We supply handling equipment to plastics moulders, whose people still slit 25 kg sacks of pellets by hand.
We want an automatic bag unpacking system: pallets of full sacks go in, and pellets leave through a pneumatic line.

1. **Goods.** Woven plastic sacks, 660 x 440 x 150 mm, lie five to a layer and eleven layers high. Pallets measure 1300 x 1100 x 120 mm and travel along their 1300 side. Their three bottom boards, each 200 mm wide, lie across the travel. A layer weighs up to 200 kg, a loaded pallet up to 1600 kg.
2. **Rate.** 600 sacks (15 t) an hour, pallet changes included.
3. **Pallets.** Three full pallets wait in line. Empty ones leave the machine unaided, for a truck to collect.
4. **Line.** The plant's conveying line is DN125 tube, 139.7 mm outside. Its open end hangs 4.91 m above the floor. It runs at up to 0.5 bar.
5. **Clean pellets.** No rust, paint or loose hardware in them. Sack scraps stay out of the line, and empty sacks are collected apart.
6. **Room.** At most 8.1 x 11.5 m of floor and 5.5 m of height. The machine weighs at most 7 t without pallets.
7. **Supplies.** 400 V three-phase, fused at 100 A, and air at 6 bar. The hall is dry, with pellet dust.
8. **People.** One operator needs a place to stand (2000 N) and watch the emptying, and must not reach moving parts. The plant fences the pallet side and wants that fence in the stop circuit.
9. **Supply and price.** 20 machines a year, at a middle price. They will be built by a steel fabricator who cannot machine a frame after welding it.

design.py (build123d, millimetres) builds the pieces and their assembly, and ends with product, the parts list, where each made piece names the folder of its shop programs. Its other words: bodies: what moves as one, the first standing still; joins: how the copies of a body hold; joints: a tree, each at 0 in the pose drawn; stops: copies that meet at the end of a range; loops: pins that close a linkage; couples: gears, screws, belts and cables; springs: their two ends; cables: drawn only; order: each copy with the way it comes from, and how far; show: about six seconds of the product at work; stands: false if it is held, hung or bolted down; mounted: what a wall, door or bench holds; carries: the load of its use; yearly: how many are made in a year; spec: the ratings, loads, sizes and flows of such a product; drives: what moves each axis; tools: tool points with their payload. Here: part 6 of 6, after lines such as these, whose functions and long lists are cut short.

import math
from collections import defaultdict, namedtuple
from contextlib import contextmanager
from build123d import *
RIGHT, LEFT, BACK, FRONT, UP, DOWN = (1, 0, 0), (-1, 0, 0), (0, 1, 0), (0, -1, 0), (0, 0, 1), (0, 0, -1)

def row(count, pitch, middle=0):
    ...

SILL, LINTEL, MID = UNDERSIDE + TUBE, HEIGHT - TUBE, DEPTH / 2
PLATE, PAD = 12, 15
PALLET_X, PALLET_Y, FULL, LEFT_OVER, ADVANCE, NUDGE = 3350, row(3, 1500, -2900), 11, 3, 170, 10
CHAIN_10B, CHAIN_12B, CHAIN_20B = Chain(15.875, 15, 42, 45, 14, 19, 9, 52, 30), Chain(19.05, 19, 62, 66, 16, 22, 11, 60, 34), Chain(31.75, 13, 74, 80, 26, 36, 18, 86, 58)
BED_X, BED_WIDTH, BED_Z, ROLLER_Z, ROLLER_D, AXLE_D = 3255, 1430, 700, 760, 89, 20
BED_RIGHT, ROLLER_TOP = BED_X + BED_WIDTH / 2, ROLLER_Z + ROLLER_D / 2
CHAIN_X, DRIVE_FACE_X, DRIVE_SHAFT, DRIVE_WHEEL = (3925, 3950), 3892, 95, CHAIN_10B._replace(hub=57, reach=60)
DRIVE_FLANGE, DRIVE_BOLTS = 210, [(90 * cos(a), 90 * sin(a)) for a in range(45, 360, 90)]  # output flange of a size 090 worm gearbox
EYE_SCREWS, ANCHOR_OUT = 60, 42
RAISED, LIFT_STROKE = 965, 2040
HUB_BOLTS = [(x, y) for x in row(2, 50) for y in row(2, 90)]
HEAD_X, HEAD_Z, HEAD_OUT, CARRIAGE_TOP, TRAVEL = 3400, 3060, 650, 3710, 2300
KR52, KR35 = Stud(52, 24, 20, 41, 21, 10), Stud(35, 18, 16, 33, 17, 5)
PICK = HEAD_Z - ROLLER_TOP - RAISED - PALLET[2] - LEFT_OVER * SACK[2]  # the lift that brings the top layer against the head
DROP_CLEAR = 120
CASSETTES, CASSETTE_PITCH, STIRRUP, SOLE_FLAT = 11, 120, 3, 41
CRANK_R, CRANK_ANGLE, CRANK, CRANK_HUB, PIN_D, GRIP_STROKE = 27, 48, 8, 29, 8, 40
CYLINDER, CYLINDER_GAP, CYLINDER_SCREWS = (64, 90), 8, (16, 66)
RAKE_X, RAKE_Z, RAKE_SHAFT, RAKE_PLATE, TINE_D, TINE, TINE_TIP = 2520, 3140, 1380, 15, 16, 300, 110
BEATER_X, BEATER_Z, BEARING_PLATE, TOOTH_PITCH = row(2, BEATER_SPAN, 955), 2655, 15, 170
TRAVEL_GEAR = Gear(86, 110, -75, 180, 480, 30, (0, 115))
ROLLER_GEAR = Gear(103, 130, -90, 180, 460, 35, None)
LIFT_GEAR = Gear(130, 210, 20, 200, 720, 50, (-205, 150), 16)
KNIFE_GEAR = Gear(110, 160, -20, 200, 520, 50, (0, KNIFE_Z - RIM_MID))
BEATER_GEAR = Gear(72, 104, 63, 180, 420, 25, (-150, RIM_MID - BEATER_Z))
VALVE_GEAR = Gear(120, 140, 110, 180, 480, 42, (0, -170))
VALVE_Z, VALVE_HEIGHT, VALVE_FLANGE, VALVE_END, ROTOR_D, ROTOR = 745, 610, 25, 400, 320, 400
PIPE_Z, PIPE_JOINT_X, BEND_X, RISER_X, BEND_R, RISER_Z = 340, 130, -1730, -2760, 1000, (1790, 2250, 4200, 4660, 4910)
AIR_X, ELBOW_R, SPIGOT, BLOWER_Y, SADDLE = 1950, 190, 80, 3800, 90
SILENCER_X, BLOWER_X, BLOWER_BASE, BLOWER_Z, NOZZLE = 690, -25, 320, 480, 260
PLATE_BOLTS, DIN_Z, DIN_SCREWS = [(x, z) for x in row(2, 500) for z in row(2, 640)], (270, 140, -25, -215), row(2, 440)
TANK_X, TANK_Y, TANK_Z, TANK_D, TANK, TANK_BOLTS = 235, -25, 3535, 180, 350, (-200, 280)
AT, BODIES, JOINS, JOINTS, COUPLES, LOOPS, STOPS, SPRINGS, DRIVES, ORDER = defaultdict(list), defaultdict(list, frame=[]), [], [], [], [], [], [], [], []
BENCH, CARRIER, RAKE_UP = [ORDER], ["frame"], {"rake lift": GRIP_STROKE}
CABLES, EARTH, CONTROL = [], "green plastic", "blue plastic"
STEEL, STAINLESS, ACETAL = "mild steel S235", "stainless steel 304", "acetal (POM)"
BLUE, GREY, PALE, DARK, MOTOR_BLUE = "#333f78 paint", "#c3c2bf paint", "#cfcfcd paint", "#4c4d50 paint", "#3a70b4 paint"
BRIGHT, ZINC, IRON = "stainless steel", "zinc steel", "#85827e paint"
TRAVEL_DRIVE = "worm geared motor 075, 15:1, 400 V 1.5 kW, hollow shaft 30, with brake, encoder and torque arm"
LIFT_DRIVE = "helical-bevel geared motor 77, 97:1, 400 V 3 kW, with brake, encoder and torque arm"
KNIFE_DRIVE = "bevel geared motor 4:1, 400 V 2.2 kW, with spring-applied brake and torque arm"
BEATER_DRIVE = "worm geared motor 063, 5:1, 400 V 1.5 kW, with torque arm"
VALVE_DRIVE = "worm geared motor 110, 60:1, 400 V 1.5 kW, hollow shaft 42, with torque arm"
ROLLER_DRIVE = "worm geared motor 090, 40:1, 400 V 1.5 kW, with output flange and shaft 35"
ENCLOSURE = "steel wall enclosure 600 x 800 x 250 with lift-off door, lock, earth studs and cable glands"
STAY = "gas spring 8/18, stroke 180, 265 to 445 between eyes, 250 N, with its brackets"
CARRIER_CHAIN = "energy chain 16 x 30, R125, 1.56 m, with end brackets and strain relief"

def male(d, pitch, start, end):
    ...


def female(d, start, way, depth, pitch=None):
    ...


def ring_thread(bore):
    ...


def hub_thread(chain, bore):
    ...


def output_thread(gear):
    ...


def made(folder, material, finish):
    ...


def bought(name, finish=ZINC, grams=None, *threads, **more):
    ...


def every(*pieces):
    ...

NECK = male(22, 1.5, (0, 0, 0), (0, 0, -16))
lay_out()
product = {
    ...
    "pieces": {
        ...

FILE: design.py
        "Hopper end": made("hopper_end", STAINLESS, BRIGHT),
        "Hopper side slope": made("hopper_side_slope", STAINLESS, BRIGHT),
        "Hopper end slope": made("hopper_end_slope", STAINLESS, BRIGHT),
        "Valve gasket": made("valve_gasket", "rubber EPDM", "black rubber"),
        "Outlet flange": made("outlet_flange", STAINLESS, BRIGHT),
        "Screen ledge": made("screen_ledge", STAINLESS, BRIGHT),
        "Screen bearer": made("screen_bearer", STAINLESS, BRIGHT),
        "Bearing plate": made("bearing_plate", STAINLESS, BRIGHT),
        "Torque post": made("torque_post", STAINLESS, BRIGHT),
        "Knife shaft": made("knife_shaft", STAINLESS, BRIGHT),
        "Knife disc": made("knife_disc", "stainless steel 420", BRIGHT),
        "Knife spacer": made("knife_spacer", STAINLESS, BRIGHT),
        "Thrust ring": made("thrust_ring", STAINLESS, BRIGHT),
        "Shaft collar": made("shaft_collar", STAINLESS, BRIGHT),
        "Beater shaft": made("beater_shaft", STAINLESS, BRIGHT),
        "Front stub": made("front_stub", STAINLESS, BRIGHT),
        "Drive stub": made("drive_stub", STAINLESS, BRIGHT),
        "Chain stub": made("chain_stub", STAINLESS, BRIGHT),
        "Beater bar": made("beater_bar", STAINLESS, BRIGHT),
        "Second beater bar": made("second_beater_bar", STAINLESS, BRIGHT),
        "Third beater bar": made("third_beater_bar", STAINLESS, BRIGHT),
        "Tie rod": made("tie_rod", STAINLESS, BRIGHT),
        "Eccentric housing": made("eccentric_housing", STAINLESS, BRIGHT),
        "Eccentric": made("eccentric", "stainless steel 303", BRIGHT),
        "Pickup trough": made("pickup_trough", STAINLESS, BRIGHT),
        "Pickup end": made("pickup_end", STAINLESS, BRIGHT),
        "Pickup flange": made("pickup_flange", STAINLESS, BRIGHT),
        "Outlet stub": made("outlet_stub", STAINLESS, BRIGHT),
        "Air stub": made("air_stub", STAINLESS, BRIGHT),
        "Elbow spigot": made("elbow_spigot", STAINLESS, BRIGHT),
        "Outlet pipe": made("outlet_pipe", STAINLESS, BRIGHT),
        "Pipe spool": made("pipe_spool", STAINLESS, BRIGHT),
        "Long bend": made("long_bend", STAINLESS, BRIGHT),
        "Short pipe": made("short_pipe", STAINLESS, BRIGHT),
        "Riser pipe": made("riser_pipe", STAINLESS, BRIGHT),
        "Top pipe": made("top_pipe", STAINLESS, BRIGHT),
        "Air main": made("air_main", STAINLESS, BRIGHT),
        "Pipe leg": made("pipe_leg", STAINLESS, BRIGHT),
        "Pipe saddle": made("pipe_saddle", STAINLESS, BRIGHT),
        "Silencer pipe": made("silencer_pipe", STAINLESS, BRIGHT),
        "Blower base": made("blower_base", STEEL, BLUE),
        "Bin side": made("bin_side", STEEL, GREY),
        "Bin window side": made("bin_window_side", STEEL, GREY),
        "Bin end": made("bin_end", STEEL, GREY),
        "Bin back": made("bin_back", STAINLESS, BRIGHT),
        "Bin corner": made("bin_corner", STEEL, GREY),
        "Bin hanger": made("bin_hanger", STEEL, GREY),
        "Bin side slope": made("bin_side_slope", STEEL, GREY),
        "Bin end slope": made("bin_end_slope", STEEL, GREY),
        "Bin outlet": made("bin_outlet", STEEL, GREY),
        "Sight glass": made("sight_glass", "acrylic", "clear"),
        "Clear cover": made("clear_cover", "PC", "clear"),
        "Cover rail": made("cover_rail", STAINLESS, BRIGHT),
        "Cover upright": made("cover_upright", STAINLESS, BRIGHT),
        "Rear panel": made("rear_panel", STAINLESS, BRIGHT),
        "Stile tab": made("stile_tab", STEEL, GREY),
        "Stile": made("stile", STEEL, GREY),
        "Guard rail": made("guard_rail", STEEL, GREY),
        "Guard upright": made("guard_upright", STEEL, GREY),
        "Box bar": made("box_bar", STEEL, BLUE),
        "Mounting plate": made("mounting_plate", "galvanised steel DX51D", ZINC),
        "Platform leg": made("platform_leg", STEEL, GREY),
        "Platform bar": made("platform_bar", STEEL, GREY),
        "Platform deck": made("platform_deck", STEEL, GREY),
        "Platform joist": made("platform_joist", STEEL, GREY),
        "Rail post": made("rail_post", STEEL, GREY),
        "Front handrail": made("front_handrail", STEEL, GREY),
        "Side handrail": made("side_handrail", STEEL, GREY),
        "Gap handrail": made("gap_handrail", STEEL, GREY),
        "Gap plate": made("gap_plate", STEEL, GREY),
        "Toe board": made("toe_board", STEEL, GREY),
        "Stringer": made("stringer", STEEL, GREY),
        "Tread": made("tread", STEEL, GREY),
        "Baluster": made("baluster", STEEL, GREY),
        "Newel": made("newel", STEEL, GREY),
        "Stair foot": made("stair_foot", STEEL, GREY),
        "Stair handrail": made("stair_handrail", STEEL, GREY),
        "Small pillow block": bought("pillow block UCP206", IRON, 1000),
        "Small pillow ring": bought("pillow block UCP206", "steel", 250, ring_thread(30)),
        "Large pillow block": bought("pillow block UCP210", IRON, 2200),
        "Large pillow ring": bought("pillow block UCP210", "blackened steel", 550, ring_thread(50)),
        "Knife pillow block": bought("pillow block UCP210, stainless", BRIGHT, 2200),
        "Knife pillow ring": bought("pillow block UCP210, stainless", BRIGHT, 550, ring_thread(50)),
        "Flange bearing": bought("flange bearing UCFL205, stainless", BRIGHT, 480),
        "Flange bearing ring": bought("flange bearing UCFL205, stainless", BRIGHT, 150, ring_thread(25)),
        "Eccentric bearing outer": bought("ball bearing 61816-2RS C4 80x100x10, stainless", "steel", 85),
        "Eccentric bearing inner": bought("ball bearing 61816-2RS C4 80x100x10, stainless", "steel", 65),
        "Link bush": bought("silentbloc bush 12 x 25 x 20/24 with steel sleeves", "steel", 45),
        "Wheel stud": bought("stud track roller KR52-PP", "steel", 220, male(20, 1.5, (0, 0, KR52.thread - KR52.length), (0, 0, -KR52.length))),
        "Wheel": bought("stud track roller KR52-PP", "steel", 240),
        "Guide stud": bought("stud track roller KR35-PP", "steel", 90, male(16, 1.5, (0, 0, KR35.thread - KR35.length), (0, 0, -KR35.length))),
        "Guide roller": bought("stud track roller KR35-PP", "steel", 80),
        "Mast roller hub": bought("combined mast bearing 4.058 on its flange plate", "steel", 1700, *[female(12, (x, y, 0), UP, PLATE) for x, y in HUB_BOLTS]),
        "Mast roller": bought("combined mast bearing 4.058 on its flange plate", "steel", 800),
        "Small sprocket": bought("sprocket 10B-1 z15, bore 25 with keyway", "blackened steel", 650, hub_thread(CHAIN_10B, 25)),
        "Drive sprocket": bought("sprocket 10B-1 z15, long hub, bore 35 with keyway", "blackened steel", 950, hub_thread(DRIVE_WHEEL, ROLLER_GEAR.bore)),
        "Travel sprocket": bought("sprocket 12B-1 z19, bore 30 with keyway", "blackened steel", 1300, hub_thread(CHAIN_12B, 30)),

        "Lift sprocket": bought("sprocket 20B-1 z13, bore 50 with keyway", "blackened steel", 3100, hub_thread(CHAIN_20B, 50)),
        "Travel idler": bought("idler sprocket 12B-1 z19 on a ball bearing", "steel", 1000),
        "Travel idler ring": bought("idler sprocket 12B-1 z19 on a ball bearing", "steel", 80),
        "Lift idler": bought("idler sprocket 20B-1 z13 on a roller bearing", "steel", 2300),
        "Lift idler ring": bought("idler sprocket 20B-1 z13 on a roller bearing", "steel", 280),
        "Infeed chain": bought("roller chain 10B-1, 28 links", "blackened steel", 420),
        "Deck chain": bought("roller chain 10B-1, 34 links", "blackened steel", 510),
        "Outfeed chain": bought("roller chain 10B-1, 34 links", "blackened steel", 510),
        "Drive chain": bought("roller chain 10B-1, 70 links", "blackened steel", 1060),
        "Infeed drive chain": bought("roller chain 10B-1, 66 links", "blackened steel", 1000),
        "Beater chain": bought("roller chain 10B-1, 176 links", "blackened steel", 2650),
        "Travel chain": bought("roller chain 12B-1, 8.6 m, nickel plated", "steel", 10700),
        "Lift chain": bought("roller chain 20B-1, 178 links", "blackened steel", 20300),
        "Travel link": bought("chain attachment link 12B-1", "steel", 220),
        "Lift link": bought("chain attachment link 20B-1", "steel", 520),
        "Chain tensioner": bought("automatic chain tensioner with polyethylene shoe for 10B-1", "black plastic", 120),
        "Roller": bought("pallet conveyor roller 89 x 1430 with twin sprocket 10B z15, sealed bearings and a retracting axle end", ZINC, 9800),
        "Roller axle": bought("pallet conveyor roller 89 x 1430 with twin sprocket 10B z15, sealed bearings and a retracting axle end", "steel", 3500),
        "Travel gearmotor": bought(TRAVEL_DRIVE, MOTOR_BLUE, 29000),
        "Travel output": bought(TRAVEL_DRIVE, "steel", 1200, output_thread(TRAVEL_GEAR)),
        "Lift gearmotor": bought(LIFT_DRIVE, MOTOR_BLUE, 80000),
        "Lift output": bought(LIFT_DRIVE, "steel", 3300, output_thread(LIFT_GEAR)),
        "Knife gearmotor": bought(KNIFE_DRIVE, MOTOR_BLUE, 45000),
        "Knife output": bought(KNIFE_DRIVE, "steel", 2600, output_thread(KNIFE_GEAR)),
        "Beater gearmotor": bought(BEATER_DRIVE, MOTOR_BLUE, 21000),
        "Beater output": bought(BEATER_DRIVE, "steel", 1000, output_thread(BEATER_GEAR)),
        "Valve gearmotor": bought(VALVE_DRIVE, DARK, 46000),
        "Valve output": bought(VALVE_DRIVE, "steel", 2300, output_thread(VALVE_GEAR)),
        "Roller gearmotor": bought(ROLLER_DRIVE, DARK, 28000, *[female(12, (x, y, 0), UP, 24) for x, y in DRIVE_BOLTS]),
        "Roller output": bought(ROLLER_DRIVE, "steel", 3000),
        "Cylinder": bought("free-mount pneumatic cylinder 50 x 40, 6 bar, with two reed switches", "aluminium", 620, *[female(8, (0, -CYLINDER[0] / 2, z), BACK, 12) for z in CYLINDER_SCREWS]),
        "Piston rod": bought("free-mount pneumatic cylinder 50 x 40, 6 bar, with two reed switches", "chrome", 180, male(12, 1.25, (0, 0, -CYLINDER_GAP), (0, 0, -CYLINDER_GAP - 16))),
        "Rotary valve": bought("drop-through rotary valve DN300, 27 litres a turn, stainless", "#d8d3cc paint", 150000, female(12, (VALVE_END + 4, 0, VALVE_GEAR.eye[1]), LEFT, 24)),
        "Valve rotor": bought("drop-through rotary valve DN300, 27 litres a turn, stainless", BRIGHT, 42000),
        "Blower": bought("three-lobe blower with close-coupled motor, 400 V 30 kW, 25 m3/min at 50 kPa", "#1d5566 paint", 340000),
        "Intake filter": bought("blower intake filter silencer DN125", "#b4b2b8 paint", 22000),
        "Silencer": bought("blower discharge silencer DN125 with relief and check valve", "#8d9092 paint", 70000),
        "Elbow": bought("weld elbow 90 degrees DN125 R190, EN 10253-4", BRIGHT, 3100, material="stainless steel 304"),
        "Pipe coupling": bought("bolted compression pipe coupling 139.7, gasketed", "aluminium", 3200),
        "Sleeve coupling": bought("bolted sleeve pipe coupling 139.7 with gasket and earthing strip", BRIGHT, 1900),
        "Band coupling": bought("band pipe clamp coupling 139.7 with gasket and earthing strip", BRIGHT, 700),
        "Guard mesh": bought("welded wire mesh panel 35 x 35 x 4, 1054 x 1894", GREY, 11000, material="mild steel S235"),
        "Scrap screen": bought("stainless welded mesh panel 45 x 45 x 6, 996 x 861", BRIGHT, 8800, material="stainless steel 304"),
        "Levelling foot": bought("machine levelling mount 160, M24", "#c8643c paint", 3500, male(24, 3, (0, 0, 60), (0, 0, 150))),
        "Foot pad": bought("machine levelling mount 160, M24", "black rubber", 700),
        "Buffer": bought("rubber buffer 50 x 30, M10", "black rubber", 100, male(10, 1.5, (0, 0, 0), (0, 0, -10))),
        "Tine tip": bought("polyurethane rubber finger 16 x 110, M8 stud", "light grey rubber", 30, male(8, 1.25, (0, 0, 0), (0, 0, 12)), material="TPU"),
        "Service pin": bought("locking pin with knob 24 x 110, 42CrMo4", ZINC, 600),
        "Fixed hinge leaf": bought("continuous hinge 90 x 1885", "white paint", 1500),
        "Moving hinge leaf": bought("continuous hinge 90 x 1885", "white paint", 1300),
        "Gas spring": bought(STAY, "steel", 220),
        "Stay bracket": bought(STAY, ZINC, 90),
        "Air receiver": bought("air receiver 8 litres, 10 bar, on its saddle", "#26262a paint", 6500, female(21, (TANK / 2 + 8, 0, 0), LEFT, 14, 1.814)),
        "Air service unit": bought("air filter-regulator and lubricator G1/2, with gauge and pressure switch", "aluminium", 1400, male(21, 1.814, (0, 0, 0), (-12, 0, 0))),
        "Valve terminal": bought("fieldbus valve terminal 24 V with 24 inputs, 12 solenoid valves and pilot check valves", "aluminium", 2200),
        "Dump valve": bought("3/2 safety exhaust valve G1/2, 24 V 3 W, vents without power", "aluminium", 600),
        "Purge regulator": bought("air filter-regulator G1/4, set to 0.7 bar, with 1 mm restrictor", "aluminium", 350),
        "Braking resistor": bought("braking resistor 100 ohm 600 W in an aluminium case, with thermal switch", "aluminium", 1100),
        "Photocell": bought("photoelectric sensor 24 V", "light grey plastic", 120),
        "Chain switch": bought("roller plunger limit switch 24 V, positive opening", "red plastic", 110),
        "Guard lock": bought("solenoid guard lock 24 V, locked without power, two safety contacts", "red plastic", 420),
        "Lock armature": bought("tongue actuator for a guard lock", "steel", 70, *[female(5, (x, 0, 0), UP, 5) for x in row(2, EYE_SCREWS)]),
        "End switch": bought("inductive proximity switch M12x1, flush, range 6 mm, 24 V", "steel", 25, male(12, 1, (0, 0, 30), (0, 0, 0))),
        "Switch nut": bought("sensor nut M12x1", "steel", 4, female(12, (0, 0, 0), UP, 4, 1)),
        "Sensor nut": bought("sensor nut M18x1", BRIGHT, 7, female(18, (0, 0, 0), UP, 4, 1)),
        "Level sensor": bought("capacitive level sensor M18x1, 24 V", "black plastic", 60, male(18, 1, (0, 0, 0), (0, 0, -30))),
        "Pole lamp": bought("signal lamp on a pole, LED 24 V 2 W", "white plastic", 250),
        "Mains plug": bought("mains plug IEC 60309 3P+N+E, 400 V 125 A", "red plastic", 1400),
        "Air coupling": bought("air quick coupling G1/2 with shut-off sleeve", "brass", 150),
        "Cable tray": bought("slotted cable tray 44 x 50 x 3210", "white paint", 3300),
        "Cable duct": bought("slotted cable tray 44 x 50 x 355", "white paint", 370),
        "Energy chain": bought(CARRIER_CHAIN, "#8d9092 plastic", 600),
        "Energy chain end": bought(CARRIER_CHAIN, "#8d9092 plastic", 25),
        "Control box": bought(ENCLOSURE, PALE, 24000, *[female(8, (x, -17, z), BACK, 14) for x, z in PLATE_BOLTS]),
        "Control box door": bought(ENCLOSURE, PALE, 8000),
        "Touch panel": bought("touch panel 7 inch, 24 V 8 W, snap-in", "#4a4c55 plastic", 700),
        "Filter fan": bought("enclosure filter fan 24 V 8 W, 60 m3/h, snap-in", "light grey plastic", 600),
        "Exhaust filter": bought("enclosure exhaust filter, snap-in", "light grey plastic", 150),
        "Stop button": bought("emergency stop button 22 mm, two NC contacts, 24 V", "red plastic", 90, NECK),
        "Off button": bought("push button 22 mm red, 24 V", "#8c1c2c plastic", 50, NECK),
        "Start button": bought("push button 22 mm green, 24 V", "#1e5c34 plastic", 50, NECK),
        "Beacon": bought("flashing sounder beacon 22 mm, 24 V 3 W", "#b42840 plastic", 200, NECK),
        "Main switch": bought("main switch 3-pole 400 V 125 A, centre fixing", "red plastic", 90, NECK),
        "Main switch body": bought("main switch 3-pole 400 V 125 A, centre fixing", "light grey plastic", 330, female(22, (0, 0, 0), UP, 16, 1.5)),
        "Cable clamp": bought("cable clamp with rubber inserts for two cables", "black plastic", 25),
        "Earth lug": bought("earth cable lug 16 mm2, M8", "steel", 12),
        "Panel nut": bought("panel nut M22x1.5", "black plastic", 5, female(22, (0, 0, 0), UP, 7, 1.5)),
        "Din rail": bought("DIN rail TH35-7.5 x 500", ZINC, 160),
        "Controller": bought("PLC 24 V with 48 inputs and 32 outputs, for DIN rail", "dark grey plastic", 900),
        "Power supply": bought("power supply 400 V to 24 V 10 A with fuse, for DIN rail", "aluminium", 1100),
        "Safety relay": bought("two-channel safety relay 24 V with four input pairs, for DIN rail", "yellow plastic", 300),
        "Standstill monitor": bought("safe standstill monitor 24 V, senses the motor's voltage, for DIN rail", "yellow plastic", 200),
        "Busbar": bought("three-pole insulated busbar 400 V 125 A with feed and tap terminals, for DIN rail", "light grey plastic", 1100),
        "Line contactor": bought("contactor 400 V 30 kW 65 A with mirror contact, coil 24 V, for DIN rail", "light grey plastic", 1100),
        "Inverter": bought("frequency inverter 400 V 4 kW 9.5 A with heat sink, fan, breaker, safe torque off, braking chopper and brake output, for DIN rail", "dark grey plastic", 2000),
        "Small inverter": bought("frequency inverter 400 V 1.5 kW 4.1 A with heat sink, fan, breaker and safe torque off, for DIN rail", "dark grey plastic", 1300),
        "Motor starter": bought("motor starter with breaker and contactor 400 V 9 A, for DIN rail", "light grey plastic", 650),
        "Soft starter": bought("soft starter with breaker 400 V 30 kW 63 A, for DIN rail", "light grey plastic", 1900),
        "Terminal strip": bought("terminal strip 400 V 125 A with fuses and earth terminals, for DIN rail", "light grey plastic", 1200),
        "Pallet": bought("stringer pallet 1300 x 1100", "pine", 22000, material="pine", prop=True),
        "Sack layer": bought("layer of five 25 kg sacks of plastic pellets", "#f1eeec plastic", 125000, material="fabric", prop=True),
        "Rivet": bought("RIVET 5x6"),
        "Bolt M6x8": bought("ISO4017 M6x8"),
        "Bolt M6x12": bought("ISO4017 M6x12"),
        "Bolt M6x20": bought("ISO4017 M6x20", BRIGHT),
        "Bolt M6x30": bought("ISO4017 M6x30"),
        "Bolt M8x12": bought("ISO4017 M8x12", BRIGHT),
        "Bolt M8x16": bought("ISO4017 M8x16"),
        "Bolt M8x20": bought("ISO4017 M8x20", BRIGHT),
        "Bolt M8x25": bought("ISO4017 M8x25", BRIGHT),
        "Bolt M8x50": bought("ISO4017 M8x50"),
        "Bolt M10x16": bought("ISO4017 M10x16", BRIGHT),
        "Bolt M12x20": bought("ISO4017 M12x20"),
        "Bolt M12x25": bought("ISO4017 M12x25"),
        "Bolt M12x30": bought("ISO4017 M12x30"),
        "Bolt M12x40": bought("ISO4017 M12x40", BRIGHT),
        "Bolt M12x45": bought("ISO4017 M12x45", BRIGHT),
        "Bolt M12x50": bought("ISO4017 M12x50"),
        "Bolt M12x65": bought("ISO4017 M12x65"),
        "Bolt M12x90": bought("ISO4017 M12x90"),
        "Bolt M12x130": bought("ISO4017 M12x130"),
        "Bolt M14x30": bought("ISO4017 M14x30", BRIGHT),
        "Bolt M14x45": bought("ISO4017 M14x45"),
        "Bolt M16x40": bought("ISO4017 M16x40", BRIGHT),
        "Bolt M16x50": bought("ISO4017 M16x50", BRIGHT),
        "Bolt M16x60": bought("ISO4017 M16x60", BRIGHT),
        "Bolt M24x90": bought("ISO4017 M24x90"),
        "Bolt M24x280": bought("ISO4017 M24x280"),
        "Dowel 8x16": bought("ISO2338 8x16", "steel"),
        "Dowel 12x90": bought("ISO2338 12x90", "steel"),
        "Key 8x7x32": bought("parallel key DIN 6885 A 8x7x32", "steel", 13),
        "Key 8x7x63": bought("parallel key DIN 6885 A 8x7x63", "steel", 26),
        "Key 10x8x63": bought("parallel key DIN 6885 A 10x8x63", "steel", 38),
        "Key 12x8x28": bought("parallel key DIN 6885 A 12x8x28", "steel", 19),
        "Key 12x8x110": bought("parallel key DIN 6885 A 12x8x110", "steel", 80),
        "Key 14x9x63": bought("parallel key DIN 6885 A 14x9x63", "steel", 60),
        "Key 14x9x110": bought("parallel key DIN 6885 A 14x9x110", "steel", 104),
        "Nut M5": bought("ISO4032 M5", BRIGHT),
        "Nut M6": bought("ISO4032 M6"),
        "Nut M8": bought("ISO4032 M8"),
        "Nut M12": bought("ISO4032 M12"),
        "Stainless nut M12": bought("ISO4032 M12", BRIGHT),
        "Nut M14": bought("ISO4032 M14"),
        "Nut M16": bought("ISO4032 M16", BRIGHT),
        "Nut M16x1.5": bought("ISO4032 M16x1.5", BRIGHT),
        "Nut M20x1.5": bought("ISO4032 M20x1.5", BRIGHT),
        "Nut M24": bought("ISO4032 M24"),
        "Screw M5x8": bought("ISO7380 M5x8"),
        "Screw M5x10": bought("ISO7380 M5x10", BRIGHT),
        "Screw M5x12": bought("ISO7380 M5x12", BRIGHT),
        "Screw M5x16": bought("ISO7380 M5x16"),
        "Screw M6x16": bought("ISO7380 M6x16", BRIGHT),
        "Set screw M6x6": bought("ISO4026 M6x6"),
        "Set screw M8x10": bought("ISO4026 M8x10", BRIGHT),
        "Set screw M8x12": bought("ISO4026 M8x12"),
        "Set screw M8x30": bought("ISO4026 M8x30", BRIGHT),
    },
    "bodies": BODIES, "joins": JOINS, "joints": JOINTS, "couples": COUPLES, "loops": LOOPS, "stops": STOPS, "springs": SPRINGS, "drives": DRIVES, "order": ORDER,
    # 400 V 3~ 88 A: mains plug in a socket fused at 100 A, 5G25 cable, terminal strip (fuses, earth), main switch and busbar of 125 A on cores of 25 mm2.
    # Each unit has its own tap on the busbar and its own breaker:
    #   inverter 1 (9.5 A): lift motor 6.4 A with its brake and encoder, hybrid cable 4G2.5; its chopper feeds the braking resistor (1.6 kW for 1.2 s a pick)
    #   inverter 2 (9.5 A): travel motor 3.5 A with its brake and encoder, hybrid cable 4G1.5
    #   small inverters (4.1 A): deck rollers, and rotary valve, set to 15 t/h; 3.5 A each, 4G2.5
    #   starters 1 to 4 (9 A): infeed, outfeed, knives (4.8 A, with their brake) and beaters; the others 3.5 A each, 4G2.5
    #   line contactor (65 A) and soft starter (63 A) on cores of 25 mm2: blower 55 A, 4G16; its air moves at 23 m/s at the pickup
    # 24 V 10 A from the power supply, 6 A drawn: PLC, touch panel, safety relay, two standstill monitors, contactor coils, filter fan, and
    #   PLC inputs, 4 end switches, 2 head switches, level sensor, pressure switch, 2 buttons; a 4 x 0.34 lead each
    #   PLC outputs: beacon, pole lamp; the valve terminal by one fieldbus cable in the energy chain
    #   Valve terminal inputs: the two reed switches of each cylinder, by one 4 x 0.34 lead
    #   Safety relay inputs: stop button, guard lock (8 x 0.34: two channels, solenoid, signal), the two chain switches, and the plant's fence round the open lift bay.
    #   When it drops, all contactors open, the inverters' torque goes off, the three brakes close and the dump valve vents the air; check valves keep the hooks still.
    #   The guard lock opens only with power, which the two standstill monitors, in series, give it once the knife and the beater motor both stand.
    # Earth: terminal strip to the studs of box and door, to the frame's lug, and by its own core to each motor and the bed it is bolted to.
    # Air 6 bar: coupling, dump valve, yellow hose, receiver, service unit, blue hose, valve terminal, two hoses to each cylinder; receiver, purge regulator, rotary valve.
    "cables": CABLES,
    "tools": [{"on": "Stirrup-6", "at": (HEAD_X, MID, HEAD_Z), "payload_kg": 200}, {"on": "Lift arm-1", "at": (PALLET_X, MID, ROLLER_TOP + RAISED), "payload_kg": 1600}],
    "show": [{"move": {"infeed": math.degrees(2 * ADVANCE / ROLLER_D), **{f"pallet {k + 1}": ADVANCE for k in range(len(PALLET_Y))},
                       "deck": math.degrees(2 * NUDGE / ROLLER_D), "pallet 4": NUDGE, "outfeed": 180}, "seconds": 0.8},
             {"move": {"lift": PICK, "top layer": PICK, **RAKE_UP}, "seconds": 1.1},
             {"move": {f"gripper {k + 1}": GRIP_STROKE for k in range(CASSETTES)}, "seconds": 0.5},
             {"move": {"lift": PICK - DROP_CLEAR}, "seconds": 0.4},
             {"move": {"carriage": RAKE_X - BEATER_X[1], "knives": 720}, "seconds": 1.1},
             {"move": {"rake lift": 0, "knives": 900}, "seconds": 0.4},
             {"move": {"carriage": TRAVEL, "knives": 1620, "beaters": 360, "valve": 90}, "seconds": 1.4},
             {"move": {"knives": 1980, "beaters": 720, "valve": 180}, "seconds": 0.7, "steady": True}],
    # Conveyors, blower and silencer are anchored, and the plant's pipework holds the riser; frame, platform and pipe leg only stand on the floor
    "stands": False, "mounted": every("Foot pad", "Floor plate", "Platform leg", "Newel", "Stair foot", "Blower base", "Silencer", "Pipe leg", "Top pipe"),
    "carries": [{"on": ["Platform deck-1"], "newtons": 2000}],
    "spec": {"size": [7300, 10300, RISER_Z[-1]], "volts": 400, "watts": 44000,
             "grams": 5300000,
             "flows": [{"of": "air", "bar": 0.5, "in": (SILENCER_X - NOZZLE, BLOWER_Y, BLOWER_Z), "out": (RISER_X, MID, RISER_Z[-1] - 30), "bore": 125}],
             "work": [{"drive": "gripper 1", "by": "fluid", "out": "left hooks 1", "travel": 95, "newtons": 4600, "rated": 1178}]},
}
